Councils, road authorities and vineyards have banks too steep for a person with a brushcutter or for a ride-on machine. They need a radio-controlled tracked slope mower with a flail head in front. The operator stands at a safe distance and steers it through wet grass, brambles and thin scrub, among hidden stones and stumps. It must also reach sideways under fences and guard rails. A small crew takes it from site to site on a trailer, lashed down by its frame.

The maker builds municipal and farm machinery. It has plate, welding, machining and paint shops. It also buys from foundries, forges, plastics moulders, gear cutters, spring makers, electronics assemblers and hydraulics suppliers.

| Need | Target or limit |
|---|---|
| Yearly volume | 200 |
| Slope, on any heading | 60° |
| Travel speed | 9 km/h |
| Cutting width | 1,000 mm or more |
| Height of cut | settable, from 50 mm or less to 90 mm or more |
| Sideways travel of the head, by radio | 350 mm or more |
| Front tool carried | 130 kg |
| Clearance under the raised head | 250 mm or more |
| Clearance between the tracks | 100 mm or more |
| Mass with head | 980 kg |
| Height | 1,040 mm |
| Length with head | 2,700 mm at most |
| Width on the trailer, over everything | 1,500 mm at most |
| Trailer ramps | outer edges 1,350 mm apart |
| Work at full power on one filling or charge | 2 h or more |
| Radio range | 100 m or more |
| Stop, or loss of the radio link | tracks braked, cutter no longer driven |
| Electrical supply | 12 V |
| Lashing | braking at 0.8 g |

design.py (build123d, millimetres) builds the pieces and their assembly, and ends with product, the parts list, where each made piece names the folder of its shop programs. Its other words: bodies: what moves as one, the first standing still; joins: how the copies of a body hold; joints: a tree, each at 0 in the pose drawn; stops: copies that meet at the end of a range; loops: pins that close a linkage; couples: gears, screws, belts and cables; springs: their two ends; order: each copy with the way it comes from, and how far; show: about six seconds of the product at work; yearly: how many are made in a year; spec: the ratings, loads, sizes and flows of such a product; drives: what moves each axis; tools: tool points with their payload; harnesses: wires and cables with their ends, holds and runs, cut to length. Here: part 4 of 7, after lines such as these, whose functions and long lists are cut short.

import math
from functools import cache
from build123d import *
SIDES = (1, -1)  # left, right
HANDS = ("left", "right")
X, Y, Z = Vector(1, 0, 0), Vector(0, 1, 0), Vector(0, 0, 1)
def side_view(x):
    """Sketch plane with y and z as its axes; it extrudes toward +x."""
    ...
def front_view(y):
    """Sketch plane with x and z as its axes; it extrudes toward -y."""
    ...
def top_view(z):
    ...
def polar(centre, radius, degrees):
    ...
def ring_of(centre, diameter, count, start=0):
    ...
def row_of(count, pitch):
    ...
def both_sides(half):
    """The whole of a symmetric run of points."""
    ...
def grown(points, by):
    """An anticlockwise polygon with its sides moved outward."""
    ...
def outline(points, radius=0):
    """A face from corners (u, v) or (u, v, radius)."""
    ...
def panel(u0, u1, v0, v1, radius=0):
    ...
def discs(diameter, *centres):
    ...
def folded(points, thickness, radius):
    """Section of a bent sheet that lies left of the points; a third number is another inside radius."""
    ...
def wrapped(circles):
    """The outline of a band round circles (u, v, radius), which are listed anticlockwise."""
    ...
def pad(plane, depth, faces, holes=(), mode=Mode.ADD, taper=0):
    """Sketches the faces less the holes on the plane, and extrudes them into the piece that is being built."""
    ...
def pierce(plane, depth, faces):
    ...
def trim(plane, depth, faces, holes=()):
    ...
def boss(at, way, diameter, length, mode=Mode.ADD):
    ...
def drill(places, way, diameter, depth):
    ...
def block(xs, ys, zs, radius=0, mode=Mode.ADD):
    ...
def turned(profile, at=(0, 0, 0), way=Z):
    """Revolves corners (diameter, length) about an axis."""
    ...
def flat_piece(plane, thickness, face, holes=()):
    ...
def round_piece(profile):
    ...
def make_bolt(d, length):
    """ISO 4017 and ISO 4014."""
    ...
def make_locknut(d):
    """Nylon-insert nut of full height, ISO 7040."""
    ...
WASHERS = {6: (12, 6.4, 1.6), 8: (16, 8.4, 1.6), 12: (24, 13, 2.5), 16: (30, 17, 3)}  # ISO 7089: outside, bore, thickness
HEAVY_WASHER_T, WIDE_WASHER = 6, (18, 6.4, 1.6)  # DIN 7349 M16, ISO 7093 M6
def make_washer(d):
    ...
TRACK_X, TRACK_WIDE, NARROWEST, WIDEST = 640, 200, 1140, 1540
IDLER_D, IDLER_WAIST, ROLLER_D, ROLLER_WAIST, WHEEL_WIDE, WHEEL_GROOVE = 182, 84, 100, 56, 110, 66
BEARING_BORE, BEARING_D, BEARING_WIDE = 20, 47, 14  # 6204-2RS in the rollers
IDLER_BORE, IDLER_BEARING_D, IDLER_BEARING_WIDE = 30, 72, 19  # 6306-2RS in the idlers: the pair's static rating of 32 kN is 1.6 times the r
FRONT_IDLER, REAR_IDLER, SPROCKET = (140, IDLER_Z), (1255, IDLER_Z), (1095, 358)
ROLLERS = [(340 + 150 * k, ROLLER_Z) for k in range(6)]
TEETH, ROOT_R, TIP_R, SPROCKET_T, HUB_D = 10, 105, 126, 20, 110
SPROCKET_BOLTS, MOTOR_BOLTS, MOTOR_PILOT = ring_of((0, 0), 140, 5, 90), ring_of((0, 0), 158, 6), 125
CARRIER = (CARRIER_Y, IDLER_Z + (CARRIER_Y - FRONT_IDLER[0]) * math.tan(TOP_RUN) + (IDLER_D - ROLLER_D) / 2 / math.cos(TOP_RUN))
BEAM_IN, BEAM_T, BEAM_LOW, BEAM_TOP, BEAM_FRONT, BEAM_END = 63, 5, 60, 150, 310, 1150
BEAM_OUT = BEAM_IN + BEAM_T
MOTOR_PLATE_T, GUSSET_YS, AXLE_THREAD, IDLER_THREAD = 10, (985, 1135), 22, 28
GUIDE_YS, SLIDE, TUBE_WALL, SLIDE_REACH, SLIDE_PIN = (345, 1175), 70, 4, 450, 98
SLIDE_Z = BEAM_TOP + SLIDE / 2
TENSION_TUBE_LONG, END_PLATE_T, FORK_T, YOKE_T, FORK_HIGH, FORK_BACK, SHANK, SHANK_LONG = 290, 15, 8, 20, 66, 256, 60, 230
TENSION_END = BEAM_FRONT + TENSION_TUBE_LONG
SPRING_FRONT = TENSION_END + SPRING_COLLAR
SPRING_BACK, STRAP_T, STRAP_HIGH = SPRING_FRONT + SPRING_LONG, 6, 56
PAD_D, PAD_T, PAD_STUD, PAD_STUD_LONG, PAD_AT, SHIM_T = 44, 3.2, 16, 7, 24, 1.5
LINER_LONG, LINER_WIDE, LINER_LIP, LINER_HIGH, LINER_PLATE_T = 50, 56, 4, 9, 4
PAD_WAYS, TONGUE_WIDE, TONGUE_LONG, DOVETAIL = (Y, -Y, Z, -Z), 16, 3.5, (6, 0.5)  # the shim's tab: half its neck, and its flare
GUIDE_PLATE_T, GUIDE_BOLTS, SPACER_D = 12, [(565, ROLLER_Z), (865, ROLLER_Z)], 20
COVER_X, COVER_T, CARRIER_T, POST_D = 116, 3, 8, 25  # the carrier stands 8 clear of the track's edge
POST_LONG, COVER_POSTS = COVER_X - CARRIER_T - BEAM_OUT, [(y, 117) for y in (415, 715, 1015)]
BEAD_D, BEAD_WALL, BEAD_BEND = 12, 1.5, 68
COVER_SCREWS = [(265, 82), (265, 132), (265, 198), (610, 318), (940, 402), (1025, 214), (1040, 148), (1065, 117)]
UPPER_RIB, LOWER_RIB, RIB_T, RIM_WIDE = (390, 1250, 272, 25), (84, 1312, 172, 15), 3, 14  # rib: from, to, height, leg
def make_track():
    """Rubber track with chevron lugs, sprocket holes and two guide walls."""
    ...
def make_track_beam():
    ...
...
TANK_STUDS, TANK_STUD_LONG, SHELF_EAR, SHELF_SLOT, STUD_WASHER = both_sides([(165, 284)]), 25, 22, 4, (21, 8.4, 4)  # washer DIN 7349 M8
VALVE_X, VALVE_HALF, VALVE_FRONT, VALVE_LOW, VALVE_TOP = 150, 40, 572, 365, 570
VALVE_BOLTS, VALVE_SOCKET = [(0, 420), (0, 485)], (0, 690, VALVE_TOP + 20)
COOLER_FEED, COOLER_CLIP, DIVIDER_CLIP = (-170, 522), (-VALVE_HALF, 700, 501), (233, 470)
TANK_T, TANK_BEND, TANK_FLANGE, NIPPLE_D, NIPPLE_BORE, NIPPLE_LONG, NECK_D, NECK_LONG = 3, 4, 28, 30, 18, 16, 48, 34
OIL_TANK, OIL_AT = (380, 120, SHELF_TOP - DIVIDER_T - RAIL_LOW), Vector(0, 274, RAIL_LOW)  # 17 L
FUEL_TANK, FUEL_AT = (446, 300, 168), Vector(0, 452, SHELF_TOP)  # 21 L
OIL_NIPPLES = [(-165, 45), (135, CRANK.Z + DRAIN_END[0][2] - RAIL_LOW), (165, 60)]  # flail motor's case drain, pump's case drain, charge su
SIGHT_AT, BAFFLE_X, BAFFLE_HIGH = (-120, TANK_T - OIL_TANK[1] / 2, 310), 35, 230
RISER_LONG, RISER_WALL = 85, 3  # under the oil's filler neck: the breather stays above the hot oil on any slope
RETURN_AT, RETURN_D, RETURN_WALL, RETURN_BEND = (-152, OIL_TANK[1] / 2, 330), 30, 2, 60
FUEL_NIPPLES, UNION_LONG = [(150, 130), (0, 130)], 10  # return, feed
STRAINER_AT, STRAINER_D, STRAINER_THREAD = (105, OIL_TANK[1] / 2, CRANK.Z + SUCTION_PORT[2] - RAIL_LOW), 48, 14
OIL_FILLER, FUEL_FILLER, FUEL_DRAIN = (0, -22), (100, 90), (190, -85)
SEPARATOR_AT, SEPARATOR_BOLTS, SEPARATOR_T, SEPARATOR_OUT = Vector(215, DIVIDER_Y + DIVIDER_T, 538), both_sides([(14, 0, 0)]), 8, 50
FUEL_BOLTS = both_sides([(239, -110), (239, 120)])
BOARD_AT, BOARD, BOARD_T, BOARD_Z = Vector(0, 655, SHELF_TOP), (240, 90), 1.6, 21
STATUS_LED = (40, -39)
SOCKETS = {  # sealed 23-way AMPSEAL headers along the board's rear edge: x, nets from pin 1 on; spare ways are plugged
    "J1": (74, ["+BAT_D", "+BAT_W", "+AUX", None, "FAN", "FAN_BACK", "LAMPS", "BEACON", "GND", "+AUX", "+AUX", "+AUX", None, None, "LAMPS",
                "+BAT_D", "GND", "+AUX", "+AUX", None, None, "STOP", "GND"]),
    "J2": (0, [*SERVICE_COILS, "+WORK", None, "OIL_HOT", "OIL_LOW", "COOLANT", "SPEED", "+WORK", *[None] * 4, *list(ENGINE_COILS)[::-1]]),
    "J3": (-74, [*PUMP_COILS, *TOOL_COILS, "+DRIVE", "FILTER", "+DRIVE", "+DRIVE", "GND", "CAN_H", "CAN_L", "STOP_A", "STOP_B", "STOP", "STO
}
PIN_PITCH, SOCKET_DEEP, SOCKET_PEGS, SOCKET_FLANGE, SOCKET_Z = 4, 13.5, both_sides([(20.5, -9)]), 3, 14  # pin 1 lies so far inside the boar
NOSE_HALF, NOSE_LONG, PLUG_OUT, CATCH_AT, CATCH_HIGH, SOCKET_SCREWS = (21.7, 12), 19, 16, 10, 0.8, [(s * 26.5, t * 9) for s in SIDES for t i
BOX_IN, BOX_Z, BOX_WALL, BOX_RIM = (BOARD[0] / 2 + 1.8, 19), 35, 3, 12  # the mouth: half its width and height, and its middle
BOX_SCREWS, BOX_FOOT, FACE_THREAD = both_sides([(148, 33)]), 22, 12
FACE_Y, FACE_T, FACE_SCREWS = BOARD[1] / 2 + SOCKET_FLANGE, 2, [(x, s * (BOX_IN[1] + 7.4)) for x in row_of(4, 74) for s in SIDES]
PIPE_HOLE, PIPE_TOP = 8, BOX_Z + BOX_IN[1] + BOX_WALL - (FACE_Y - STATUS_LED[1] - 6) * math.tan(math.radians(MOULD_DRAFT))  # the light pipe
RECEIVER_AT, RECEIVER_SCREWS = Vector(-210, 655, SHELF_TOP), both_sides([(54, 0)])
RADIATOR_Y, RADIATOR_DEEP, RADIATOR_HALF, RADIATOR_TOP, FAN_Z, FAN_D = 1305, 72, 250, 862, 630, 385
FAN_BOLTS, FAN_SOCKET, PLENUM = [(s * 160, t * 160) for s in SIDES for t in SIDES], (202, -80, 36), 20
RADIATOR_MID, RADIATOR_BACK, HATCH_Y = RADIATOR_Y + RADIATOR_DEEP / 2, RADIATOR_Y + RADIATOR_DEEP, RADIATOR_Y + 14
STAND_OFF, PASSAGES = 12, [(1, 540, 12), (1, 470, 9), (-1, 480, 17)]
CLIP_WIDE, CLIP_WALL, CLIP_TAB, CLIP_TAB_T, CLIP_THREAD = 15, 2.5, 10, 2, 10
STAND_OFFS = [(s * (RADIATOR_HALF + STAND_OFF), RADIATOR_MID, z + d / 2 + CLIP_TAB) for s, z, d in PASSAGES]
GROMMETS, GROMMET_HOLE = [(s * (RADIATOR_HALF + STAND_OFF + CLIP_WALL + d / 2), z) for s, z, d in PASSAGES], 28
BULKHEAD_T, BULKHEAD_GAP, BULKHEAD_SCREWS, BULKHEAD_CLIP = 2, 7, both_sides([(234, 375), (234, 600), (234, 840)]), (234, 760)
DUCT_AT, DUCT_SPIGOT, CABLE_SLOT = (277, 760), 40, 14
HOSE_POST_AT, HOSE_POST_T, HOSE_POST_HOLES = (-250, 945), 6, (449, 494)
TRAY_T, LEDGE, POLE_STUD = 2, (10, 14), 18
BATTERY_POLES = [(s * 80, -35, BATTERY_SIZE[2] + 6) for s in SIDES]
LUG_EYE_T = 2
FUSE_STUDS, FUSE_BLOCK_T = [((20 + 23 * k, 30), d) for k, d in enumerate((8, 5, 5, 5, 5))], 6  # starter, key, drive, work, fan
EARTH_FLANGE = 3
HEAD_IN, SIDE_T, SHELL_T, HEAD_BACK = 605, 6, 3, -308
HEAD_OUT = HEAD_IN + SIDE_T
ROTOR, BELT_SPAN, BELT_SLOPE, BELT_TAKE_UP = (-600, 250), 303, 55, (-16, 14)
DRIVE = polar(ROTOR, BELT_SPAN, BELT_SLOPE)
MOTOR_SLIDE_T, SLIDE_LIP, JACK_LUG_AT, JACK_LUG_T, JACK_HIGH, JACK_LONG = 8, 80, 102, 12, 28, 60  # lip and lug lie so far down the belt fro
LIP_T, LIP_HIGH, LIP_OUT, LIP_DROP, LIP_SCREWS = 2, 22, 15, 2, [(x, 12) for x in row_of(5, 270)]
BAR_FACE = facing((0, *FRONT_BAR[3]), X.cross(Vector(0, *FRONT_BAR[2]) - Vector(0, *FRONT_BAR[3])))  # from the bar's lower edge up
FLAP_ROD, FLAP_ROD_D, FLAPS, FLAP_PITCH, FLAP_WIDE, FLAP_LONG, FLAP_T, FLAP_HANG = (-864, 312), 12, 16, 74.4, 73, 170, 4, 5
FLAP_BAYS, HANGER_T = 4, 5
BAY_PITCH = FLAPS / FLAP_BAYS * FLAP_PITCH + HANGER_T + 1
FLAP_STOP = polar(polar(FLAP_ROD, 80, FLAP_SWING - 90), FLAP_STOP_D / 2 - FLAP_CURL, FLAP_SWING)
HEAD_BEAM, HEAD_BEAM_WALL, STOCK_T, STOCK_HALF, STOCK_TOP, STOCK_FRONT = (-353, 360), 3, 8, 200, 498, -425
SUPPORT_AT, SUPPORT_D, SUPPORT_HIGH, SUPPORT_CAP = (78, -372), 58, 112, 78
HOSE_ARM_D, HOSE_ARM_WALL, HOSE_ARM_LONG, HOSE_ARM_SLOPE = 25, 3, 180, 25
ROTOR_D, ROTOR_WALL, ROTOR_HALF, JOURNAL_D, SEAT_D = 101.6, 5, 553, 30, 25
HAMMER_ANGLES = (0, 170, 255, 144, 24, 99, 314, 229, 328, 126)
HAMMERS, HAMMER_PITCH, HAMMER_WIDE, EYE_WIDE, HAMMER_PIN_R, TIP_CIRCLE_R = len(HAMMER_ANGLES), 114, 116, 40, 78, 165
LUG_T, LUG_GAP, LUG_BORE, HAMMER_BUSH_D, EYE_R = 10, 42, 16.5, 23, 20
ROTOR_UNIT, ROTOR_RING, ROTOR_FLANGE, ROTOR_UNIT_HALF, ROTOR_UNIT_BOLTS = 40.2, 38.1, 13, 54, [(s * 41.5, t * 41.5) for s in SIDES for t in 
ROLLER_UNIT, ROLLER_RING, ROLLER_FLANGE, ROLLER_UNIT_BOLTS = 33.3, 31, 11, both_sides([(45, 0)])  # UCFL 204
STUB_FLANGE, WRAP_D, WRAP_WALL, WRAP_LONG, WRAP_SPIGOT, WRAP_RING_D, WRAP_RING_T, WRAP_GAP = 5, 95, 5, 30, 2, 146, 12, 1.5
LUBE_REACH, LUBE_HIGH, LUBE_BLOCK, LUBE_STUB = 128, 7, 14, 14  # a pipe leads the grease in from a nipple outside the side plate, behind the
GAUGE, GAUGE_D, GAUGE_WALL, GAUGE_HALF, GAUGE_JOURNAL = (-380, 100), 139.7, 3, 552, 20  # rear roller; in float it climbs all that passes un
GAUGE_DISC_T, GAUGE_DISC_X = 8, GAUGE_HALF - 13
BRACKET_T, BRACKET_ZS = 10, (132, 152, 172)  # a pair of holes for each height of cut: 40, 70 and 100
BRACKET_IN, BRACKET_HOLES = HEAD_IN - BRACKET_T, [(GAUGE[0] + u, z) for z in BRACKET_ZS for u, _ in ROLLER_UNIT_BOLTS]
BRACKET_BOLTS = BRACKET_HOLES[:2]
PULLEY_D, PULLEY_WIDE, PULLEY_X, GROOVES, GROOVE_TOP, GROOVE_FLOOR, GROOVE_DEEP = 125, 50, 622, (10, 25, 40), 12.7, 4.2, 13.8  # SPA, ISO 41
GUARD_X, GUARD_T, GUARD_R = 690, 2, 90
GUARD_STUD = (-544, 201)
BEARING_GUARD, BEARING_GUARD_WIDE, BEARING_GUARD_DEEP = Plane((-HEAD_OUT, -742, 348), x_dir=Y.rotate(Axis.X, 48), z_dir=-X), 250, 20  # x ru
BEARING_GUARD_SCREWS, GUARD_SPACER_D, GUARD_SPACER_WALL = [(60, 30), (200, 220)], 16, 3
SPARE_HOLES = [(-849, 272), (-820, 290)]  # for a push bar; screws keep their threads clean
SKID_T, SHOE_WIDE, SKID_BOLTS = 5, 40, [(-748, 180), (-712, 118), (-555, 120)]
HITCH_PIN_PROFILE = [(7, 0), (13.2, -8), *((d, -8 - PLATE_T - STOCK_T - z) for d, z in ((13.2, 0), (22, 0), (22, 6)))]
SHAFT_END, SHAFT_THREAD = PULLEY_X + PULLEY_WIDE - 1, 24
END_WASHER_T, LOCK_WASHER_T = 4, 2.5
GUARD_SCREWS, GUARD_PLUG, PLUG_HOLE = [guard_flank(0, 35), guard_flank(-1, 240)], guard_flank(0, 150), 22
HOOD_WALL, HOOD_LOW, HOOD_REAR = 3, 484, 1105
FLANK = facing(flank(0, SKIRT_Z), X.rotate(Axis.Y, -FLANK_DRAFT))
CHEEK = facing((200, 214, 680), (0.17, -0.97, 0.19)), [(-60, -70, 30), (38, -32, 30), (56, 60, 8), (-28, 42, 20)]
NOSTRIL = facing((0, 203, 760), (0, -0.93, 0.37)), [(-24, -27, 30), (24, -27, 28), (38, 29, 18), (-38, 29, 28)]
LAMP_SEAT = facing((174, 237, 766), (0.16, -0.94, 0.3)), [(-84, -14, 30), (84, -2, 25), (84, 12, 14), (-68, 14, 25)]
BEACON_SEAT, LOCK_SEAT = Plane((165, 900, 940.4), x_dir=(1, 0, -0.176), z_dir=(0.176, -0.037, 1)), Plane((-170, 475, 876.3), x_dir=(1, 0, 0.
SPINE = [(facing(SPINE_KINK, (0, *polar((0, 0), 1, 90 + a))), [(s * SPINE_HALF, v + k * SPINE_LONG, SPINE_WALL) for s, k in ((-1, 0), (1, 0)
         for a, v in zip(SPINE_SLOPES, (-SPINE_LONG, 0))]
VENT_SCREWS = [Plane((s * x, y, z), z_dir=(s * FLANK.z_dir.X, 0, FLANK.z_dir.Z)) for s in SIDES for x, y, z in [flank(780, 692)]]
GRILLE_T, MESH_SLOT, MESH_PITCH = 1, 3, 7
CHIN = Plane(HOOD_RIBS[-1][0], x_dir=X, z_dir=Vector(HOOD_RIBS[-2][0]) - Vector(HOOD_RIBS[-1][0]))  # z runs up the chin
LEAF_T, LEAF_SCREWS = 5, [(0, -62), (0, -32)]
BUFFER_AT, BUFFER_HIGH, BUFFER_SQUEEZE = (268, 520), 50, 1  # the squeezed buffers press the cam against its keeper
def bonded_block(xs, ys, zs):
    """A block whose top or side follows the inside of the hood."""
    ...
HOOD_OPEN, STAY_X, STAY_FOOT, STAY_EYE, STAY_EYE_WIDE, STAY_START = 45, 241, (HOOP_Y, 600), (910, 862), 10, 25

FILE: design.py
def make_stay_screw():
    """ISO 7379."""
    with BuildPart() as screw:
        turned([(0, -11), (6, -11), (6, 0), (8, 0), (8, STAY_EYE_WIDE), (13, STAY_EYE_WIDE), (13, STAY_EYE_WIDE + 5.5), (0, STAY_EYE_WIDE + 5.5)])
        pierce(top_view(STAY_EYE_WIDE + 2), 4, outline(ring_of((0, 0), 4.6, 6)))
    return screw.part


STAY_POST_D, STAY_POST_LONG, STAY_THREAD = 20, HOOP_X - HOOP_D / 2 - STAY_X, 14


def make_stay_post():
    return round_piece([(6, 0), (STAY_POST_D, 0), (STAY_POST_D, STAY_POST_LONG), (0, STAY_POST_LONG), (0, STAY_THREAD + 5.5), (5, STAY_THREAD + 4), (5, STAY_THREAD), (6, STAY_THREAD)])


def make_stay_block():
    y, z = STAY_EYE
    with BuildPart() as pad_block:
        bonded_block((STAY_X, STAY_X + 34), (y - 45, y + 45), (z - 16, z + 90))
        drill([(STAY_X, y, z)], X, 7, STAY_THREAD)
    return pad_block.part


def make_stay_insert():
    return round_piece([(6, -12), (7, -12), (7, 0), (6, 0)])


LOCK_DEEP, CAM_REACH, CAM_T, KEEPER_T = 28, 42, 4, 3


def make_lock_body():
    return round_piece([(12, 4), (26, 4), (30, 0), (20, 0), (20, -LOCK_DEEP), (12, -LOCK_DEEP)])


def make_lock_nut():
    return flat_piece(top_view(0), 5, outline(ring_of((0, 0), 31, 6)), discs(20, (0, 0)))


def make_lock_core():
    with BuildPart() as core:
        turned([(0, 6), (16, 6), (16, 4), (11.9, 4), (11.9, -LOCK_DEEP), (0, -LOCK_DEEP)])
        block((-4, 4), (-4, 4), (-LOCK_DEEP - CAM_T, -LOCK_DEEP))
        block((-6, 6), (-1, 1), (2, 6), mode=Mode.SUBTRACT)
        drill([(0, 0, -LOCK_DEEP - CAM_T)], Z, 6, 14)
    return core.part


def make_lock_cam():
    return flat_piece(top_view(-LOCK_DEEP - CAM_T), CAM_T, wrapped([(0, 0, 10), (CAM_REACH - 6, 0, 6)]), [panel(-4, 4, -4, 4)])


def make_lock_keeper():
    """Drawn about the latch: its lip lies flat on the cam, and its foot is cut to stand on the fuel tank."""
    x, lip = CAM_REACH + 12, KEEPER_T - LOCK_DEEP
    foot = [(y, (SHELF_TOP + FUEL_TANK[2] - LOCK_SEAT.from_local_coords((x - KEEPER_T, y, 0)).Z) / LOCK_SEAT.z_dir.Z) for y in (-20, 20)]
    with BuildPart() as keeper:
        pad(front_view(20), 40, folded([(x, -100), (x, lip), (CAM_REACH - 18, lip)], KEEPER_T, 4))
        trim(side_view(0), x, outline([*foot, (20, 0), (-20, 0)]))
    return keeper.part


def make_head_lamp():
    with BuildPart() as lamp:
        for z, less in ((0, 1), (9, 3)):
            with BuildSketch(top_view(z)):
                add(outline(grown(LAMP_SEAT[1], -less), 3))
        loft(ruled=True)
        boss((0, 0, 0), -Z, 7, 6)  # M8 socket, IEC 61076-2-104
    return lamp.part


def make_right_head_lamp():
    return make_head_lamp().mirror(Plane.YZ)


def make_beacon():
    with BuildPart() as beacon:
        block((-22, 22), (-27, 27), (0, 33), 12)
        fillet(beacon.edges().group_by(Axis.Z)[-1], 7)
        boss((0, 0, 0), -Z, 8, 8)
    return beacon.part


# ---------------------------------------------------------------- where every copy sits; left copies come first
def at(point, z=Z, x=None):
    return Location(Plane(point, x_dir=x, z_dir=z))


def on_track(s, x, y=0, z=0):
    return Vector(s * (TRACK_X + x), y, z)


def twin(s, axis):
    """The right-hand copy is the left one turned over about this axis."""
    return Location((0, 0, 0), axis, 90 - 90 * s)


def flipped(plane, thickness):
    """Where a flat piece lies, turned over, on the machine's other side."""
    def across(v):
        return Vector(-v.X, v.Y, v.Z)

    return at(across(plane.offset(thickness).origin), -across(plane.z_dir), across(plane.x_dir))


def upright(points, z, about=(0, 0)):
    return [Pos(x + tuple(about)[0], y + tuple(about)[1], z) for x, y in points]


def outward(x, points, about=(0, 0), way=1):
    """Places on both sides whose z axis points away from the middle."""
    return [at((s * x, about[0] + y, about[1] + z), X * s * way, Y) for s in SIDES for y, z in points]


def beside_beam(x, points):
    """Places on both faces of both track beams."""
    return [at(on_track(s, e * x, *p), X * s * e, Y) for s in SIDES for p in points for e in SIDES]


def in_tracks(x=0, points=((0, 0),), z=Z, x_dir=X):
    return [at(on_track(s, x, *p), z, x_dir) for s in SIDES for p in points]


def in_nipples(*seats):
    return [seat * Pos(0, 0, NIPPLE_LONG) for seat in seats]


def rib_places(start, end, z, leg):
    ridge = COVER_X + COVER_T + (leg + RIB_T) * math.sqrt(0.5)
    return [at(on_track(s, ridge, (start + end) / 2, z), Y * s, (-s, 0, -1)) for s in SIDES]


IDLERS, SMALL_WHEELS = [FRONT_IDLER, REAR_IDLER], [*ROLLERS, CARRIER]
WHEELS = IDLERS + SMALL_WHEELS
IDLER_ENDS = [at(on_track(s, e * (BEAM_IN + wall), *p), X * s * e, Y) for s in SIDES for p, wall in zip(IDLERS, (FORK_T, BEAM_T)) for e in SIDES]
WHEEL_NAMES = [f"{hand} {wheel}" for hand in HANDS for wheel in ("front idler", "rear idler", *(f"roller {k + 1}" for k in range(len(ROLLERS))), "carrier roller")]
STATIONS = [at((x, *ROTOR), -X, (0, *polar((0, 0), 1, angle - 90))) for angle, x in zip(HAMMER_ANGLES, row_of(HAMMERS, HAMMER_PITCH))]
LUG_OUT = LUG_GAP / 2 + LUG_T
HAMMER_PINS = [station * Pos(HAMMER_PIN_R) * Rot(180 * (station.position.X < 0), 0, 0) for station in STATIONS]  # heads toward the middle: each bolt draws out with the rotor in the head
MOTOR_SEATS = [at((HEAD_IN - FLANGE_T, *p), -X) for p in ring_of(DRIVE, SAE_A[1], 2, BELT_SLOPE + 90)]
BELT_WAY = Y.rotate(Axis.X, BELT_SLOPE)
JACK = at((HEAD_OUT + JACK_HIGH, *DRIVE), -BELT_WAY, X)
PULLEY_SEATS = [at((PULLEY_X + PULLEY_WIDE + END_WASHER_T, *p), X, Z) for p in (ROTOR, DRIVE)]
LIFT_WAY = (Vector(0, *CYLINDER_EYE) - Vector(0, *CYLINDER_FOOT)).normalized()
STAY_WAY = (Vector(0, *STAY_EYE) - Vector(0, *STAY_FOOT)).normalized()
LIFT_PINS = [PIVOT, CYLINDER_FOOT, CYLINDER_EYE]
PIN_SEATS = [at((s * (CHEEK_OUT - PIN_GRIP - PIN_THREAD), *p), -X * s, keeper) for s in SIDES for p, keeper in zip(LIFT_PINS, (Y, -Z, -LIFT_WAY))]
WIDEN_PINS = [(x, y) for x in (TRACK_X - SLIDE_PIN, SLIDE_PIN - TRACK_X) for y in GUIDE_YS]
GUIDE_MOUTHS = outward(GUIDE_HALF, [(y, SLIDE_Z) for y in GUIDE_YS])
LINERS = [mouth * at(way * (GUIDE / 2 - GUIDE_WALL - SHIM_T - PAD_T), way, -Z) for mouth in GUIDE_MOUTHS for way in (X, Y, -X, -Y)]
PAD_SEATS = [at(on_track(s, PAD_AT - SLIDE_REACH, y, SLIDE_Z) + way * SLIDE / 2, way) for s in SIDES for y in GUIDE_YS for way in PAD_WAYS]
CHECK_SEATS = [at((0, y + s * BARREL_BLOCK, SLIDE_Z), Y * s, X) for s, y in zip(SIDES, GUIDE_YS)]
TRAVEL_MOTORS = [Pos(on_track(s, 0, *SPROCKET)) * Rot(MOTOR_TURN, 0, 0) * twin(-s, Y) for s in SIDES]
TOOL_PUMP_AT = CRANK - Y * TRAVEL_PUMP_LONG
CLAMPS = [Vector(s * CLAMP_AT[0], CLAMP_AT[1], RAIL_LOW - CLAMP_PAD_T - CLAMP_HIGH) for s in SIDES]
SERVICE_PUMP_AT = TOOL_PUMP_AT - Y * TOOL_PUMP_LONG
TANKS = [(OIL_AT, OIL_TANK, OIL_NIPPLES, OIL_FILLER), (FUEL_AT, FUEL_TANK, FUEL_NIPPLES, FUEL_FILLER)]
OIL_PORTS, FUEL_PORTS = ([at(origin + (x, size[1] / 2, z), Y) for x, z in nipples] for origin, size, nipples, _ in TANKS)
DRAIN_SEAT, SIGHT_SEAT, VENT_SEAT = at((*OIL_DRAIN, RAIL_LOW), -Z), at(OIL_AT + SIGHT_AT, -Y), Pos(FUEL_AT + Z * FUEL_TANK[2])
FUEL_DRAIN_SEAT = at(FUEL_AT + FUEL_DRAIN, -Z)
NIPPLES = [(wall, seat) for wall, seats in (("Oil tank tub-1", [*OIL_PORTS, DRAIN_SEAT]), ("Oil tank front-1", [SIGHT_SEAT]), ("Fuel tank tub-1", [*FUEL_PORTS, FUEL_DRAIN_SEAT]),
                                            ("Fuel tank top-1", [VENT_SEAT])) for seat in seats]
RISER_SEAT, FUEL_NECK = (Pos(origin + (*filler, size[2])) for origin, size, _, filler in TANKS)
NECKS = [RISER_SEAT * Pos(0, 0, RISER_LONG), FUEL_NECK]
DECK_TOP, MOUNTS, HERE = RAIL_TOP + DECK_T, [(s * MOUNT_X, y) for s in SIDES for y in MOUNT_YS], [Pos()]
HINGES = [Pos(s * HINGE_X, *HINGE_AXIS) for s in SIDES]
HEADERS = [at(BOARD_AT + (x, FACE_Y, BOARD_Z + BOARD_T + SOCKET_Z), Y, X) for x, _ in SOCKETS.values()]
LOCK, LAMP = LOCK_SEAT, LAMP_SEAT[0]
MINUS_POLE, PLUS_POLE = (Vector(*BATTERY_AT, DECK_TOP + TRAY_T) + pole for pole in BATTERY_POLES)
RAIL_IN = RAIL_X - RAIL_WIDE / 2
UP_THE_BAR = Z.rotate(Axis.Y, -40)
FRAME_EARTH = at((-RAIL_IN, CRANK.Y + STRAP_STUD[1], RAIL_Z + 10), X, Z)
CLIPS = {  # size, the screw's place, facing, along
    "divider": (22, (DIVIDER_CLIP[0], DIVIDER_Y + DIVIDER_T, DIVIDER_CLIP[1]), Y, -Z),
    **{f"rail {k}": (22, (RAIL_IN, y, RAIL_Z), -X, Y) for k, y in enumerate(RAIL_CLIPS, 1)},
    **{name: (d, seat, X * s, Y * s) for name, seat, (s, _, d) in zip(("loom", "earth", "starter"), STAND_OFFS, PASSAGES)},
    "switches": (6, (BULKHEAD_CLIP[0], RADIATOR_BACK + BULKHEAD_T, BULKHEAD_CLIP[1]), Y, -Z),
    "foot": (17, (-FOOT_CLIP[0], FOOT_CLIP[1], FOOT_TOP), Z, Y),
    "valve": (22, Vector(COOLER_CLIP) - X * VALVE_X, -X, Y),
    "return": (22, (*HOSE_POST_AT, HOSE_POST_HOLES[0]), -X, Y),
    "feed": (22, (HOSE_POST_AT[0] + HOSE_POST_T, HOSE_POST_AT[1], HOSE_POST_HOLES[1]), X, -Y)}
CLIP_SIZES = {6: "Lead clip", 9: "Small clip", 12: "Loom clip", 17: "Conduit clip", 22: "Large clip"}
TIE_MOUNTS = [  # for the lamps' leads and the empty vent hose: on what, where, facing, along
    ("Hinge bar-1", (255, HOOP_Y - HINGE_BAR_T / 2, 862), -Y, UP_THE_BAR),
    ("Hood-1", (200.5, 960, 932.6), Vector(-0.166, 0.014, -0.986), -Y), ("Hood-1", (200.3, 699.7, 911.8), Vector(-0.161, 0.141, -0.977), Vector(0, -1, -0.144)),
    ("Hood-1", (292.1, 380.7, 749.7), Vector(-0.996, 0.085, -0.041), Vector(-0.061, -1, -0.6)),
    ("Fuel tank top-1", FUEL_AT + (FUEL_TANK[0] / 2, -50, 80), X, -Y - Z), ("Oil tank front-1", OIL_AT + (165, TANK_T - OIL_TANK[1] / 2, 60), -Y, -Z)]

PLACES = {
    "Frame rail": [Pos(s * RAIL_X, 0, RAIL_Z) * twin(s, Y) for s in SIDES],
    "Cross guide": [Pos(0, y, SLIDE_Z) * twin(s, Z) for s, y in zip(SIDES, GUIDE_YS)],
    "Guide collar": outward(GUIDE_HALF - COLLAR_T, [(y, SLIDE_Z) for y in GUIDE_YS]),
    "Guide liner": LINERS,
    "Liner shim": [liner * Pos(0, 0, PAD_T) for liner in LINERS],
    "Liner plate": [mouth * Pos(0, 0, LINER_LIP) for mouth in GUIDE_MOUTHS],
    "Liner screw": [mouth * Pos(*p, LINER_LIP + LINER_PLATE_T) for mouth in GUIDE_MOUTHS for p in LINER_SCREWS],
    "Lift cheek": [Pos(s * (RAIL_X + e * (RAIL_WIDE + CHEEK_T) / 2)) for s in SIDES for e in SIDES],
    "Bumper lug": [Pos(s * (RAIL_OUT + CHEEK_T / 2)) for s in SIDES],
    "Bumper": [at((-BUMPER_HALF, *BUMPER), X)],
    "Bumper cap": outward(BUMPER_HALF, [BUMPER]),
    "Bearer": [Pos(0, 0, RAIL_TOP + BEARER_T / 2) * twin(s, Y) for s in SIDES],
    "Tank cradle": [Pos(0, 0, RAIL_LOW)],
    "Screw tab": [at((x, DECK_END - TAB_T, z), -Y, X) for x, z in LID_SCREWS] + [Location(p.offset(-GUARD_T)) for p in GUARD_SCREWS],
    "Coupler post": [Pos(0, POST_Y) * twin(s, Z) for s in SIDES],
    "Belly pad": outward(RAIL_OUT, BELLY_SCREWS),
    "Belly rib": [Pos(0, y, BELLY_FLOOR) for y in BELLY_RIBS],
    "Belly screw": outward(BELLY_X + BELLY_T, BELLY_SCREWS),
    "Clamp pad": [Pos(p + Z * CLAMP_HIGH) for p in CLAMPS],
    "Hose clamp": [Pos(p) * twin(e, Y) for e in SIDES for p in CLAMPS],
    "Clamp washer": [at(p + (*bolt, -CLAMP_HIGH), -Z) for p in CLAMPS for bolt in CLAMP_BOLTS],
    "Clamp bolt": [at(p + (*bolt, -CLAMP_HIGH - WASHERS[6][2]), -Z) for p in CLAMPS for bolt in CLAMP_BOLTS],
    "Quick coupler": [at((s * COUPLER_X, POST_Y + POST_T / 2, z), Y, -X * s) for s, count in zip(SIDES, (2, 3)) for z in COUPLER_ZS[:count]],
    "Coupler elbow": [at((COUPLER_X, POST_Y - POST_T / 2, COUPLER_ZS[0]), -Y, -Z.rotate(Axis.Y, -25))],
    "Coupler nipple": [at((x, POST_Y - POST_T / 2, z), -Y, -Z) for x, z in [(COUPLER_X, COUPLER_ZS[1]), *((-COUPLER_X, z) for z in COUPLER_ZS)]],
    "Widening barrel": [at((0, y, SLIDE_Z), X * s, Y * s) for s, y in zip(SIDES, GUIDE_YS)],
    "Widening rod": outward(TRACK_X - SLIDE_PIN, [(y, SLIDE_Z) for y in GUIDE_YS]),
    "Check valve": CHECK_SEATS,
    "Banjo bolt": [seat * Pos(0, s * BANJO_AT, CHECK_HIGH) for seat in CHECK_SEATS for s in SIDES],
    "Barrel bolt": upright([(0, y) for y in GUIDE_YS], RAIL_LOW),
    "Slide bolt": upright(WIDEN_PINS, BEAM_TOP + SLIDE),
    "Slide washer": [at((x, y, BEAM_TOP), -Z) for x, y in WIDEN_PINS],
    "Slide nut": [at((x, y, BEAM_TOP - WASHERS[12][2]), -Z) for x, y in WIDEN_PINS],
    # track units
    **dict.fromkeys(["Track", "Track beam", "Carrier bracket", "Guide plate"], in_tracks()),
    "Motor plate": in_tracks(-BEAM_OUT - MOTOR_PLATE_T / 2),
    "Beam gusset": [Pos(on_track(s, 0, y, BEAM_TOP)) * twin(s, Z) for s in SIDES for y in GUSSET_YS],
    "Front slide": [Pos(on_track(s, -SLIDE_REACH, GUIDE_YS[0], SLIDE_Z)) * twin(s, Z) for s in SIDES],
    "Rear slide": [Pos(on_track(s, -SLIDE_REACH, GUIDE_YS[1], SLIDE_Z)) * twin(s, Z) for s in SIDES],
    "Pad shim": PAD_SEATS,
    "Slide pad": [seat * at((0, 0, SHIM_T - PAD_STUD_LONG), -Z) for seat in PAD_SEATS],
    "Tensioner tube": in_tracks(0, [(BEAM_FRONT, SLIDE_Z)], Z, Y),
    "Tensioner plate": in_tracks(0, [(SPRING_BACK, SLIDE_Z)], Y),
    "Tensioner strap": [Pos(on_track(s, e * (SLIDE + STRAP_T) / 2)) for s in SIDES for e in SIDES],
    "Recoil spring": in_tracks(0, [(SPRING_FRONT, SLIDE_Z)], Y),
    "Tensioner barrel": in_tracks(0, [(TENSION_END, SLIDE_Z)], -Y),
    "Tensioner nut": in_tracks(0, [(SPRING_BACK + END_PLATE_T, SLIDE_Z)], Y),
    "Tensioner ram": in_tracks(0, [(FORK_BACK, SLIDE_Z)], -Y),
    "Ram bolt": in_tracks(0, [(FORK_BACK - YOKE_T, SLIDE_Z)], -Y),
    "Fork shank": in_tracks(0, [(FORK_BACK, SLIDE_Z)], Z, Y),
    "Fork yoke": in_tracks(0, [(FORK_BACK, SLIDE_Z)]),
    "Fork cheek": [Pos(on_track(s, e * (BEAM_IN + FORK_T / 2))) for s in SIDES for e in SIDES],
    "Guide spacer": beside_beam(GUIDE_PLATE_T / 2, GUIDE_BOLTS),
    "Guide bolt": outward(TRACK_X + BEAM_OUT, GUIDE_BOLTS),
    "Guide nut": outward(TRACK_X - BEAM_OUT, GUIDE_BOLTS, way=-1),
    **dict.fromkeys(["Idler", "Idler axle"], in_tracks(0, IDLERS, X, Y)),
    "Idler spacer": outward(TRACK_X - IDLER_SPACER[2] / 2, IDLERS),
    **dict.fromkeys(["Idler bearing inner", "Idler bearing outer"], beside_beam(WHEEL_WIDE / 2 - IDLER_BEARING_WIDE, IDLERS)),
    "Idler shield": [place * Rot(180, 0, 0) for place in beside_beam(WHEEL_WIDE / 2, IDLERS)],
    "Idler washer": IDLER_ENDS,
    "Idler bolt": [seat * Pos(0, 0, HEAVY_WASHER_T) for seat in IDLER_ENDS],
    **dict.fromkeys(["Track roller", "Axle"], in_tracks(0, SMALL_WHEELS, X, Y)),
    "Ring spacer": outward(TRACK_X - RING_SPACER[2] / 2, SMALL_WHEELS),
    **dict.fromkeys(["Wheel bearing inner", "Wheel bearing outer"], beside_beam(WHEEL_WIDE / 2 - BEARING_WIDE, SMALL_WHEELS)),
    "Dirt shield": [place * Rot(180, 0, 0) for place in beside_beam(WHEEL_WIDE / 2, SMALL_WHEELS)],
    "Axle bolt": beside_beam(BEAM_OUT, SMALL_WHEELS),
    "Left hose guard": in_tracks()[:1],
    "Right hose guard": in_tracks()[1:],
    "Travel motor": TRAVEL_MOTORS,
    **{name: [motor * at(place, X, -Y.rotate(Axis.X, s * fan)) for s, motor in zip(SIDES, TRAVEL_MOTORS) for (place, bore), fan in zip(MOTOR_PORTS, ELBOW_FAN[::-s]) if bore == size]
       for size, name in HOSE_ELBOWS.items()},
    "Travel hub": [Pos(on_track(s, 0, *SPROCKET)) * twin(-s, Z) for s in SIDES],
    "Motor bolt": outward(TRACK_X - BEAM_OUT - MOTOR_PLATE_T, MOTOR_HOLES, SPROCKET, -1),
    "Sprocket": in_tracks(0, [SPROCKET]),
    "Sprocket bolt": outward(TRACK_X + SPROCKET_T / 2, SPROCKET_BOLTS, SPROCKET),
    "Cover post": outward(TRACK_X + BEAM_OUT, COVER_POSTS),
    "Cover carrier": in_tracks(COVER_X - CARRIER_T / 2),
    "Track cover": in_tracks(COVER_X + COVER_T / 2),
    "Upper rib": rib_places(*UPPER_RIB),
    "Lower rib": rib_places(*LOWER_RIB),
    "Cover rim": in_tracks(COVER_X + COVER_T + RIM_WIDE / 2),
    "Cover bead": in_tracks(COVER_X + COVER_T + BEAD_D / 2),
    "Cover screw": outward(TRACK_X + COVER_X + COVER_T, COVER_SCREWS),
    # lift and side shift
    "Lift arm": [Pos(s * RAIL_X) for s in SIDES],
    **dict.fromkeys(["Arm boss", "Arm bush"], [at((s * RAIL_X, *p), X * s, Z - Y) for s in SIDES for p in (PIVOT, CYLINDER_EYE)]),
    "Bar boss": outward(BAR_BOSS_X, BARS, way=-1),
    "Bar bush": outward(BAR_BOSS_X, BARS, way=-1),

    "Bar wiper": [at((s * BAR_BOSS_X + e * (BAR_BOSS_LONG / 2 - WIPER_LONG), *p), X * e) for s in SIDES for p in BARS for e in SIDES],
    "Torque tube": [Pos(-ARM_IN, *TORQUE_TUBE)],
    "Lift pin": PIN_SEATS,
    "Pin washer": outward(CHEEK_OUT - PIN_GRIP, LIFT_PINS, way=-1),
    "Pin nut": outward(CHEEK_OUT - PIN_GRIP - HEAVY_WASHER_T, LIFT_PINS, way=-1),
    "Pin keeper screw": [seat * at((KEEPER_R, 0, PIN_PROFILE[-1][1]), -Z) for seat in PIN_SEATS],
    "Lift barrel": [at((s * RAIL_X, *CYLINDER_FOOT), LIFT_WAY, X) for s in SIDES],
    "Lift rod": [at((s * RAIL_X, *CYLINDER_EYE), LIFT_WAY, X) for s in SIDES],
    "Shift ear": [Pos(s * (PLATE_IN + PLATE_T / 2)) for s in SIDES],
    "Shift rib": [Pos(0, PLATE_FRONT + PLATE_T, z + s * (PLATE_LAND + PLATE_RIB_T / 2)) for s, z in zip(SIDES, (PLATE_LOW, PLATE_HIGH))],
    "Shift bar": [at((0, *p), X) for p in BARS],
    "Shift barrel": [at((0, *SHIFT_AXIS), X, Y)],
    "Shift rod": [at((PLATE_IN, *SHIFT_AXIS), X, Y)],
    "Shift lug bolt": outward(ARM_IN - 10, [SHIFT_BOLT], way=-1),
    "Bar shim": outward(BAR_HALF, BARS),
    "Bar bolt": outward(PLATE_IN + PLATE_T, BARS),
    "Shift rod bolt": [at((PLATE_IN + PLATE_T, *SHIFT_AXIS), X, Y)],
    # power unit
    **dict.fromkeys(["Engine", "Travel pump"], [Pos(CRANK)]),
    "Engine mount": upright(MOUNTS, BEARER_TOP),
    "Engine bolt": upright(MOUNTS, BEARER_TOP + MOUNT_HIGH + 10),
    "Air cleaner": [Pos(CRANK + INTAKE)],
    "Silencer": [Pos(CRANK + EXHAUST)],
    "Manifold bolt": [Pos(CRANK + pipe + (*bolt, PIPE_FLANGE_T)) for pipe in (INTAKE, EXHAUST) for bolt in PIPE_BOLTS],
    "Oil filter": [at(CRANK + FILTER_SEAT, -Z)],
    "Tool pump": [Pos(TOOL_PUMP_AT)],
    "Service pump": [Pos(SERVICE_PUMP_AT)],
    "Travel pump bolt": [at(CRANK + (s * SAE_B[1] / 2, -FLANGE_T, 0), -Y) for s in SIDES],
    "Gear pump bolt": [at(pad_at + way * s * SAE_A[1] / 2 - Y * FLANGE_T, -Y) for pad_at, way in ((TOOL_PUMP_AT, X), (SERVICE_PUMP_AT, Z)) for s in SIDES],
    "Service valve": [Pos(VALVE_X)],
    "Tool valve": [Pos(-VALVE_X)],
    "Valve bolt": [at((s * VALVE_X + x, DIVIDER_Y + DIVIDER_T, z), Y) for s in SIDES for x, z in VALVE_BOLTS],
    "Divider web": [Pos(s * (SHELF_HALF - DIVIDER_T)) for s in SIDES],
    "Tank stud": upright(TANK_STUDS, SHELF_TOP - DIVIDER_T),
    "Stud washer": upright(TANK_STUDS, SHELF_TOP),
    "Stud nut": upright(TANK_STUDS, SHELF_TOP + STUD_WASHER[2]),
    "Divider bolt": upright(both_sides([DIVIDER_BOLT]), BEARER_TOP + DIVIDER_T),
    **dict.fromkeys(["Oil tank tub", "Oil tank front"], [Pos(OIL_AT)]),
    **dict.fromkeys(["Fuel tank tub", "Fuel tank top"], [Pos(FUEL_AT)]),
    "Tank nipple": [seat for _, seat in NIPPLES],
    "Hose union": in_nipples(*OIL_PORTS[::2], FUEL_PORTS[0]),
    "Drain union": in_nipples(OIL_PORTS[1]),
    "Fuel filter": [Pos(SEPARATOR_AT)],
    "Fuel filter bolt": [at(SEPARATOR_AT + p + Y * SEPARATOR_T, Y) for p in SEPARATOR_BOLTS],
    "Fuel pick-up": in_nipples(FUEL_PORTS[1]),
    "Vent valve": in_nipples(VENT_SEAT),
    "Drain plug": in_nipples(DRAIN_SEAT, FUEL_DRAIN_SEAT),
    "Sight glass": in_nipples(SIGHT_SEAT),
    "Tank baffle": [Pos(OIL_AT + (BAFFLE_X, TANK_T / 2, TANK_T))],
    "Return pipe": [Pos(OIL_AT + RETURN_AT - Y * TANK_T)],
    "Charge pipe": [Pos(OIL_PORTS[2].position - Y * TANK_T)],
    "Strainer boss": [at(OIL_AT + p, Y) for p in (STRAINER_AT, RETURN_AT)],
    "Strainer": [at(OIL_AT + STRAINER_AT + Y * STRAINER_THREAD, Y)],
    "Return filter": [at(OIL_AT + RETURN_AT + Y * STRAINER_THREAD, Y, X)],
    "Filler riser": [RISER_SEAT],
    "Filler neck": NECKS,
    "Filler cap": [NECKS[0] * Pos(0, 0, NECK_LONG)],
    "Fuel cap": [NECKS[1] * Pos(0, 0, NECK_LONG)],
    "Oil tank bolt": upright(OIL_BOLTS, RAIL_LOW + TANK_T),
    "Fuel tank bolt": upright(FUEL_BOLTS, SHELF_TOP + TANK_T, FUEL_AT),
    "Radiator bolt": upright(both_sides([RADIATOR_BOLT]), BEARER_TOP + 14),
    **dict.fromkeys(["Fan shroud", "Fan wheel"], [at((0, RADIATOR_Y, FAN_Z), -Y, X)]),
    "Fan bolt": [at((x, RADIATOR_Y - PLENUM, FAN_Z + z), -Y) for x, z in FAN_BOLTS],
    **dict.fromkeys(["Bulkhead", "Bulkhead seal", "Hose post"], HERE),
    "Bulkhead screw": [at((x, RADIATOR_BACK + BULKHEAD_T, z), Y) for x, z in BULKHEAD_SCREWS],
    "Grommet": [at((x, RADIATOR_BACK + BULKHEAD_T / 2, z), Y) for x, z in GROMMETS],
    "Duct spigot": [at((DUCT_AT[0], RADIATOR_BACK, DUCT_AT[1]), -Y)],
    # electrics
    "Battery tray": [Pos(*BATTERY_AT, DECK_TOP)],
    "Battery clamp": [Pos(*BATTERY_AT, DECK_TOP) * twin(s, Z) for s in SIDES],
    "Battery": [Pos(*BATTERY_AT, DECK_TOP + TRAY_T)],
    "Battery bolt": upright(BATTERY_BOLTS, DECK_TOP + 2),
    "Charger": [Pos(*CHARGER_AT, DECK_TOP)],
    "Charger bolt": upright(CHARGER_SCREWS, DECK_TOP + 6),
    "Transmitter": [Pos(*CHARGER_AT, DECK_TOP + 25)],
    "Receiver": [Pos(RECEIVER_AT)],
    "Control board": [Pos(BOARD_AT + Z * BOARD_Z)],
    "Board header": HEADERS,
    "Header screw": [seat * Pos(*p, FACE_T) for seat in HEADERS for p in SOCKET_SCREWS],
    "Board plug": HEADERS,
    "Control cover": [Pos(BOARD_AT)],
    "Control face": [Pos(BOARD_AT)],
    "Control seal": [Pos(BOARD_AT)],
    "Face screw": [at(BOARD_AT + (u, FACE_Y + FACE_T, BOX_Z + v), Y) for u, v in FACE_SCREWS],
    "Light pipe": upright([STATUS_LED], SHELF_TOP + PIPE_TOP, BOARD_AT),
    **{name: upright(BOX_SCREWS, SHELF_TOP + FACE_T + z, BOARD_AT) + upright(RECEIVER_SCREWS, SHELF_TOP + 4 + z, RECEIVER_AT) for name, z in (("Shelf washer", 0), ("Shelf screw", WASHERS[6][2]))},
    "Stop button": [at((STOP_AT[0], COWL_END, STOP_AT[1]), Y)],
    "Key switch": [at((KEY_SWITCH_AT[0], COWL_END, KEY_SWITCH_AT[1]), Y, X)],
    "Stop nut": [at((x, COWL_END - COWL_T, z), -Y) for x, z in (STOP_AT, KEY_SWITCH_AT)],
    "Fuse block": [Pos(PLUS_POLE)],
    "Pole nut": [Pos(PLUS_POLE + Z * FUSE_BLOCK_T), Pos(MINUS_POLE + Z * 2 * LUG_EYE_T)],
    "Earth stud": [FRAME_EARTH],
    "Earth nut": [FRAME_EARTH * Pos(0, 0, EARTH_FLANGE + LUG_EYE_T)],
    "Tie mount": [at(*mount) for _, *mount in TIE_MOUNTS],
    **{name: [at(*seat) for d, *seat in CLIPS.values() if d == size] for size, name in CLIP_SIZES.items()},
    "Clip screw": [at(*seat) * Pos(0, 0, CLIP_TAB_T) for _, *seat in CLIPS.values()],
    # roll bar, cowl and hood
    "Roll hoop": [Pos(0, HOOP_Y)],
    "Hoop leg": [Pos(s * HOOP_X) for s in SIDES],
    "Hoop foot": [Pos(0, 0, BEARER_TOP + FOOT_T / 2) * twin(s, Y) for s in SIDES],
    "Hinge bar": [Pos(0, HOOP_Y)],
    "Foot bolt": upright(both_sides(FOOT_BOLTS), FOOT_TOP),
    "Cowl grille": [Pos(0, COWL_END)],
    "Cowl screw": outward(COWL_X, COWL_SCREWS[1:]),
    "Lashing eye": outward(COWL_X, COWL_SCREWS[:1]),
    "Cowl plug": [Pos(0, HATCH_Y, COWL_TOP)],
    "Lid screw": [at((x, DECK_END + COWL_T, z), Y) for x, z in LID_SCREWS],
    "Cheek grille": [Location(CHEEK[0]), flipped(CHEEK[0], GRILLE_T)],
    "Nostril grille": [Location(NOSTRIL[0])],
    "Spine grille": [Location(floor) * Pos(0, corners[0][1]) for floor, corners in SPINE],
    "Flank grille": [Location(FLANK.offset(-HOOD_WALL - GRILLE_T)), flipped(FLANK.offset(-HOOD_WALL - GRILLE_T), GRILLE_T)],
    "Grille washer": [Location(seat) for seat in VENT_SCREWS],
    "Grille screw": [Location(seat.offset(WIDE_WASHER[2])) for seat in VENT_SCREWS],
    "Grille nut": [at(seat.offset(-HOOD_WALL - GRILLE_T).origin, -seat.z_dir) for seat in VENT_SCREWS],
    "Mouth grille": [Location(CHIN)],
    "Head lamp": [Location(LAMP)],
    "Right head lamp": [flipped(LAMP, 0) * Rot(0, 180, 0)],
    "Beacon": [Location(BEACON_SEAT)],
    **dict.fromkeys(["Lock body", "Lock core", "Lock cam", "Lock keeper"], [Location(LOCK)]),
    "Cam screw": [Location(LOCK) * at((0, 0, -LOCK_DEEP - CAM_T), -Z)],
    "Lock nut": [Location(LOCK.offset(-HOOD_WALL - 5.15))],
    **dict.fromkeys(["Hinge base", "Hinge leaf"], HINGES),
    "Leaf screw": [hinge * at((*p, 0), -Z) for hinge in HINGES for p in LEAF_SCREWS],
    "Hinge bolt": [at((x, HOOP_Y + HINGE_BAR_T / 2, z), Y) for x, z in HINGE_SCREWS],
    "Stay post": [at((STAY_X, *STAY_FOOT), X)],
    "Stay block": HERE,
    "Stay insert": [at((STAY_X, *STAY_EYE), -X)],
    "Stay tube": [at((STAY_X - STAY_EYE_WIDE / 2, *STAY_FOOT), STAY_WAY, X)],
    "Stay rod": [at((STAY_X - STAY_EYE_WIDE / 2, *STAY_EYE), STAY_WAY, X)],
    "Stay screw": [at((STAY_X, *p), -X) for p in (STAY_EYE, STAY_FOOT)],
    "Hood buffer": upright(both_sides([BUFFER_AT])[::-1], SHELF_TOP),
    # flail head
    "Left side plate": [Pos(HEAD_IN + SIDE_T / 2)],
    "Right side plate": [Pos(-HEAD_IN - SIDE_T / 2)],
    "Head beam": [Pos(-HEAD_IN, *HEAD_BEAM)],
    "Hitch bolt": [at((x, PLATE_FRONT + PLATE_T, z), Y) for x, z in HITCH_BOLTS],
    "Hitch nut": [at((x, PLATE_FRONT - STOCK_T, z), -Y) for x, z in HITCH_BOLTS],
    "Hitch pin": [at((x, PLATE_FRONT - STOCK_T - HITCH_PIN_PROFILE[2][1], z), Y) for x, z in HITCH_PINS],
    "Hose support": [at((*SUPPORT_AT, STOCK_TOP - PIN_THREAD), -Z)],
    "Support nut": [at((*SUPPORT_AT, STOCK_TOP - STOCK_T), -Z)],
    "Hose arm": [Pos(SUPPORT_AT[0] + SUPPORT_CAP / 2, SUPPORT_AT[1], STOCK_TOP + SUPPORT_HIGH - 14) * Rot(0, HOSE_ARM_SLOPE, 0)],
    "Flap": [Pos(bay + x, *FLAP_ROD) * Rot(FLAP_HANG, 0, 0) for bay in row_of(FLAP_BAYS, BAY_PITCH) for x in row_of(FLAPS // FLAP_BAYS, FLAP_PITCH)],
    "Flap rod": [at((0, *FLAP_ROD), X)],
    "Flap rod nut": outward(HEAD_OUT, [FLAP_ROD]),
    "Flap stop": [at((-HEAD_IN, *FLAP_STOP), X)],
    "Flap hanger": [Pos(x) for x in row_of(FLAP_BAYS - 1, BAY_PITCH)],
    "Front lip": [Location(BAR_FACE)],
    "Lip screw": [Location(BAR_FACE) * Pos(*p, LIP_T) for p in LIP_SCREWS],
    "Rotor tube": [at((-ROTOR_HALF, *ROTOR), X)],
    "Drive stub": [at((SHAFT_END, *ROTOR), X, Z)],
    "Idle stub": [at((1 - HEAD_IN, *ROTOR), -X)],
    "Rotor lug": [station * Pos(0, 0, e * (LUG_GAP + LUG_T) / 2) for station in STATIONS for e in SIDES],
    "Balance weight": [STATIONS[0], STATIONS[-1]],
    "Hammer": [station * Pos(HAMMER_PIN_R) for station in STATIONS],
    "Hammer bush": [pin * Pos(0, 0, -LUG_GAP / 2) for pin in HAMMER_PINS],
    "Hammer bolt": [pin * Pos(0, 0, LUG_OUT) for pin in HAMMER_PINS],
    "Hammer washer": [pin * at((0, 0, -LUG_OUT), -Z) for pin in HAMMER_PINS],
    "Hammer nut": [pin * at((0, 0, -LUG_OUT - WASHERS[16][2]), -Z) for pin in HAMMER_PINS],
    "Rotor bearing": outward(HEAD_IN, [ROTOR], way=-1),
    "Rotor bearing ring": outward(HEAD_IN - ROTOR_UNIT + ROTOR_RING, [ROTOR], way=-1),
    "Rotor bearing washer": outward(HEAD_OUT, ROTOR_UNIT_BOLTS, ROTOR),
    "Rotor bearing bolt": outward(HEAD_OUT + LOCK_WASHER_T, ROTOR_UNIT_BOLTS, ROTOR),
    "Wrap ring": outward(HEAD_IN - ROTOR_FLANGE, [ROTOR], way=-1),
    "Wrap sleeve": outward(ROTOR_HALF + STUB_FLANGE, [ROTOR]),
    "Grease pipe": outward(HEAD_IN, [(LUBE_REACH, 0)], ROTOR, -1),
    "Bearing nipple": outward(HEAD_OUT, [(LUBE_REACH, 0)], ROTOR),
    "Roller tube": [at((-GAUGE_HALF, *GAUGE), X)],
    "Roller disc": outward(GAUGE_DISC_X, [GAUGE]),
    "Roller stub": outward(BRACKET_IN - 1, [GAUGE]),
    "Roller bearing": outward(BRACKET_IN, [GAUGE], way=-1),
    "Roller bearing ring": outward(BRACKET_IN - ROLLER_UNIT + ROLLER_RING, [GAUGE], way=-1),
    "Roller bearing bolt": outward(BRACKET_IN - ROLLER_FLANGE, ROLLER_UNIT_BOLTS, GAUGE, -1),
    "Roller bracket": [Pos(s * (HEAD_IN - BRACKET_T / 2)) for s in SIDES],
    "Bracket bolt": outward(HEAD_OUT, BRACKET_BOLTS),
    "Flail motor": [at((HEAD_IN, *DRIVE), -X, Y)],
    "Flail motor shaft": [at((SHAFT_END, *DRIVE), X, Z)],
    "Flail motor bolt": [seat * Pos(0, 0, LOCK_WASHER_T) for seat in MOTOR_SEATS],
    "Motor slide": [at((HEAD_OUT, *DRIVE), X, BELT_WAY)],
    "Jack lug": [JACK * Pos(0, 0, JACK_LUG_AT)],
    "Jack screw": [JACK * Pos(0, 0, SLIDE_LIP + JACK_LONG)],
    "Jack nut": [JACK * Pos(0, 0, JACK_LUG_AT + JACK_LUG_T)],
    **{name: [at((x, *p), X, Z) for p in (ROTOR, DRIVE)] for name, x in (("Key", SHAFT_END), ("Pulley", PULLEY_X), ("Pulley washer", PULLEY_X + PULLEY_WIDE))},
    "Pulley bolt": [seat * Pos(0, 0, LOCK_WASHER_T) for seat in PULLEY_SEATS],
    "Lock washer": PULLEY_SEATS + MOTOR_SEATS,
    "Belt": [Pos(PULLEY_X)],
    "Guard screw": [Location(p) for p in GUARD_SCREWS],
    "Guard plug": [Location(GUARD_PLUG)],
    "Guard stud": [at((HEAD_OUT, *GUARD_STUD), X)],
    "Guard face screw": [at((GUARD_X, *GUARD_STUD), X)],
    "Bearing guard": [Location(BEARING_GUARD)],
    "Guard spacer": [Location(BEARING_GUARD) * Pos(*p) for p in BEARING_GUARD_SCREWS],
    "Bearing guard screw": [Location(BEARING_GUARD) * Pos(*p, BEARING_GUARD_DEEP) for p in BEARING_GUARD_SCREWS],
    "Blanking washer": outward(HEAD_OUT, SPARE_HOLES),
    "Blanking screw": outward(HEAD_OUT + WASHERS[8][2], SPARE_HOLES),
    "Skid plate": [Pos(s * (HEAD_OUT + SKID_T / 2)) for s in SIDES],
    "Skid shoe": [Pos(s * (HEAD_OUT + SKID_T + SHOE_WIDE / 2)) for s in SIDES],
    "Skid gusset": [Pos(0, -650)],
    "Slot filler": [Pos(HEAD_IN + SIDE_T / 2)],
    "Skid bolt": outward(HEAD_OUT + SKID_T, SKID_BOLTS),
    "Skid nut": outward(HEAD_IN, SKID_BOLTS, way=-1),
    **dict.fromkeys(["Rear deck", "Belly guard", "Shift plate", "Divider", "Radiator", "Left wing", "Right wing", "Cowl", "Locker lid", "Hood", "Left hinge block", "Right hinge block",
                     "Left rest block", "Right rest block", "Head shell", "Front bar", "Headstock", "Guard face", "Guard band"], HERE),
}
GREASE_POINTS = [(f"{name}-{k + 1}", place * at(point, way)) for name, point, way in (
    ("Arm boss", (BOSS_D / 2, 0, BOSS_GREASE), X), ("Bar boss", (BAR_BOSS_D / 2, 0, BOSS_GREASE), X), ("Lift barrel", FOOT_GREASE, Y), ("Tensioner barrel", RAM_GREASE, Y),
    *(("Cross guide", point, -Y) for point in GUIDE_GREASE)) for k, place in enumerate(PLACES[name])]
PLACES["Grease nipple"] = [place for _, place in GREASE_POINTS]


def placed(name, piece):
    return [place * piece for place in PLACES[name]]


def every(*names):
    """The names of all copies of these pieces."""
    return [f"{name}-{k + 1}" for name in names for k in range(len(PLACES[name]))]


def share(k, count, *names):
    """The copies that belong to the k-th of so many like units."""
    return [copy for name in names for size in [len(PLACES[name]) // count] for copy in every(name)[k * size:(k + 1) * size]]


def half(k, *names):
    return share(k, 2, *names)


if __name__ == "__main__":
    assembly = Compound(children=[
        *placed("Frame rail", make_frame_rail()),  # Frame rail
        *placed("Cross guide", make_cross_guide()),  # Cross guide
        *placed("Guide collar", make_guide_collar()),  # Guide collar
        *placed("Guide liner", make_guide_liner()),  # Guide liner
        *placed("Liner shim", make_liner_shim()),  # Liner shim
        *placed("Liner plate", make_liner_plate()),  # Liner plate
        *placed("Liner screw", make_bolt(6, 20)),  # Liner screw
        *placed("Lift cheek", make_lift_cheek()),  # Lift cheek
        *placed("Bumper lug", make_bumper_lug()),  # Bumper lug
        *placed("Bumper", make_bumper()),  # Bumper
        *placed("Bumper cap", make_bumper_cap()),  # Bumper cap
        *placed("Bearer", make_bearer()),  # Bearer
        *placed("Tank cradle", make_tank_cradle()),  # Tank cradle
        *placed("Rear deck", make_rear_deck()),  # Rear deck
        *placed("Screw tab", make_screw_tab()),  # Screw tab
        *placed("Coupler post", make_coupler_post()),  # Coupler post
        *placed("Belly pad", make_belly_pad()),  # Belly pad
        *placed("Belly guard", make_belly_guard()),  # Belly guard
        *placed("Belly rib", make_belly_rib()),  # Belly rib
        *placed("Belly screw", make_bolt(8, 12)),  # Belly screw
        *placed("Clamp pad", make_clamp_pad()),  # Clamp pad
        *placed("Hose clamp", make_hose_clamp()),  # Hose clamp
        *placed("Clamp washer", make_washer(6)),  # Clamp washer
        *placed("Clamp bolt", make_bolt(6, 35)),  # Clamp bolt
        *placed("Quick coupler", make_quick_coupler()),  # Quick coupler
        *placed("Coupler elbow", make_coupler_elbow()),  # Coupler elbow

        *placed("Coupler nipple", make_coupler_nipple()),  # Coupler nipple
        *placed("Widening barrel", make_widening_barrel()),  # Widening barrel
        *placed("Widening rod", make_widening_rod()),  # Widening rod
        *placed("Check valve", make_check_valve()),  # Check valve
        *placed("Banjo bolt", make_banjo_bolt()),  # Banjo bolt
        *placed("Barrel bolt", make_bolt(12, 20)),  # Barrel bolt
        *placed("Slide bolt", make_bolt(12, 100)),  # Slide bolt
        *placed("Slide washer", make_washer(12)),  # Slide washer
        *placed("Slide nut", make_locknut(12)),  # Slide nut
        *placed("Track", make_track()),  # Track
        *placed("Track beam", make_track_beam()),  # Track beam
        *placed("Motor plate", make_motor_plate()),  # Motor plate
        *placed("Beam gusset", make_beam_gusset()),  # Beam gusset
        *placed("Front slide", make_front_slide()),  # Front slide
        *placed("Rear slide", make_rear_slide()),  # Rear slide
        *placed("Slide pad", make_slide_pad()),  # Slide pad
        *placed("Pad shim", make_pad_shim()),  # Pad shim
        *placed("Tensioner tube", make_tensioner_tube()),  # Tensioner tube
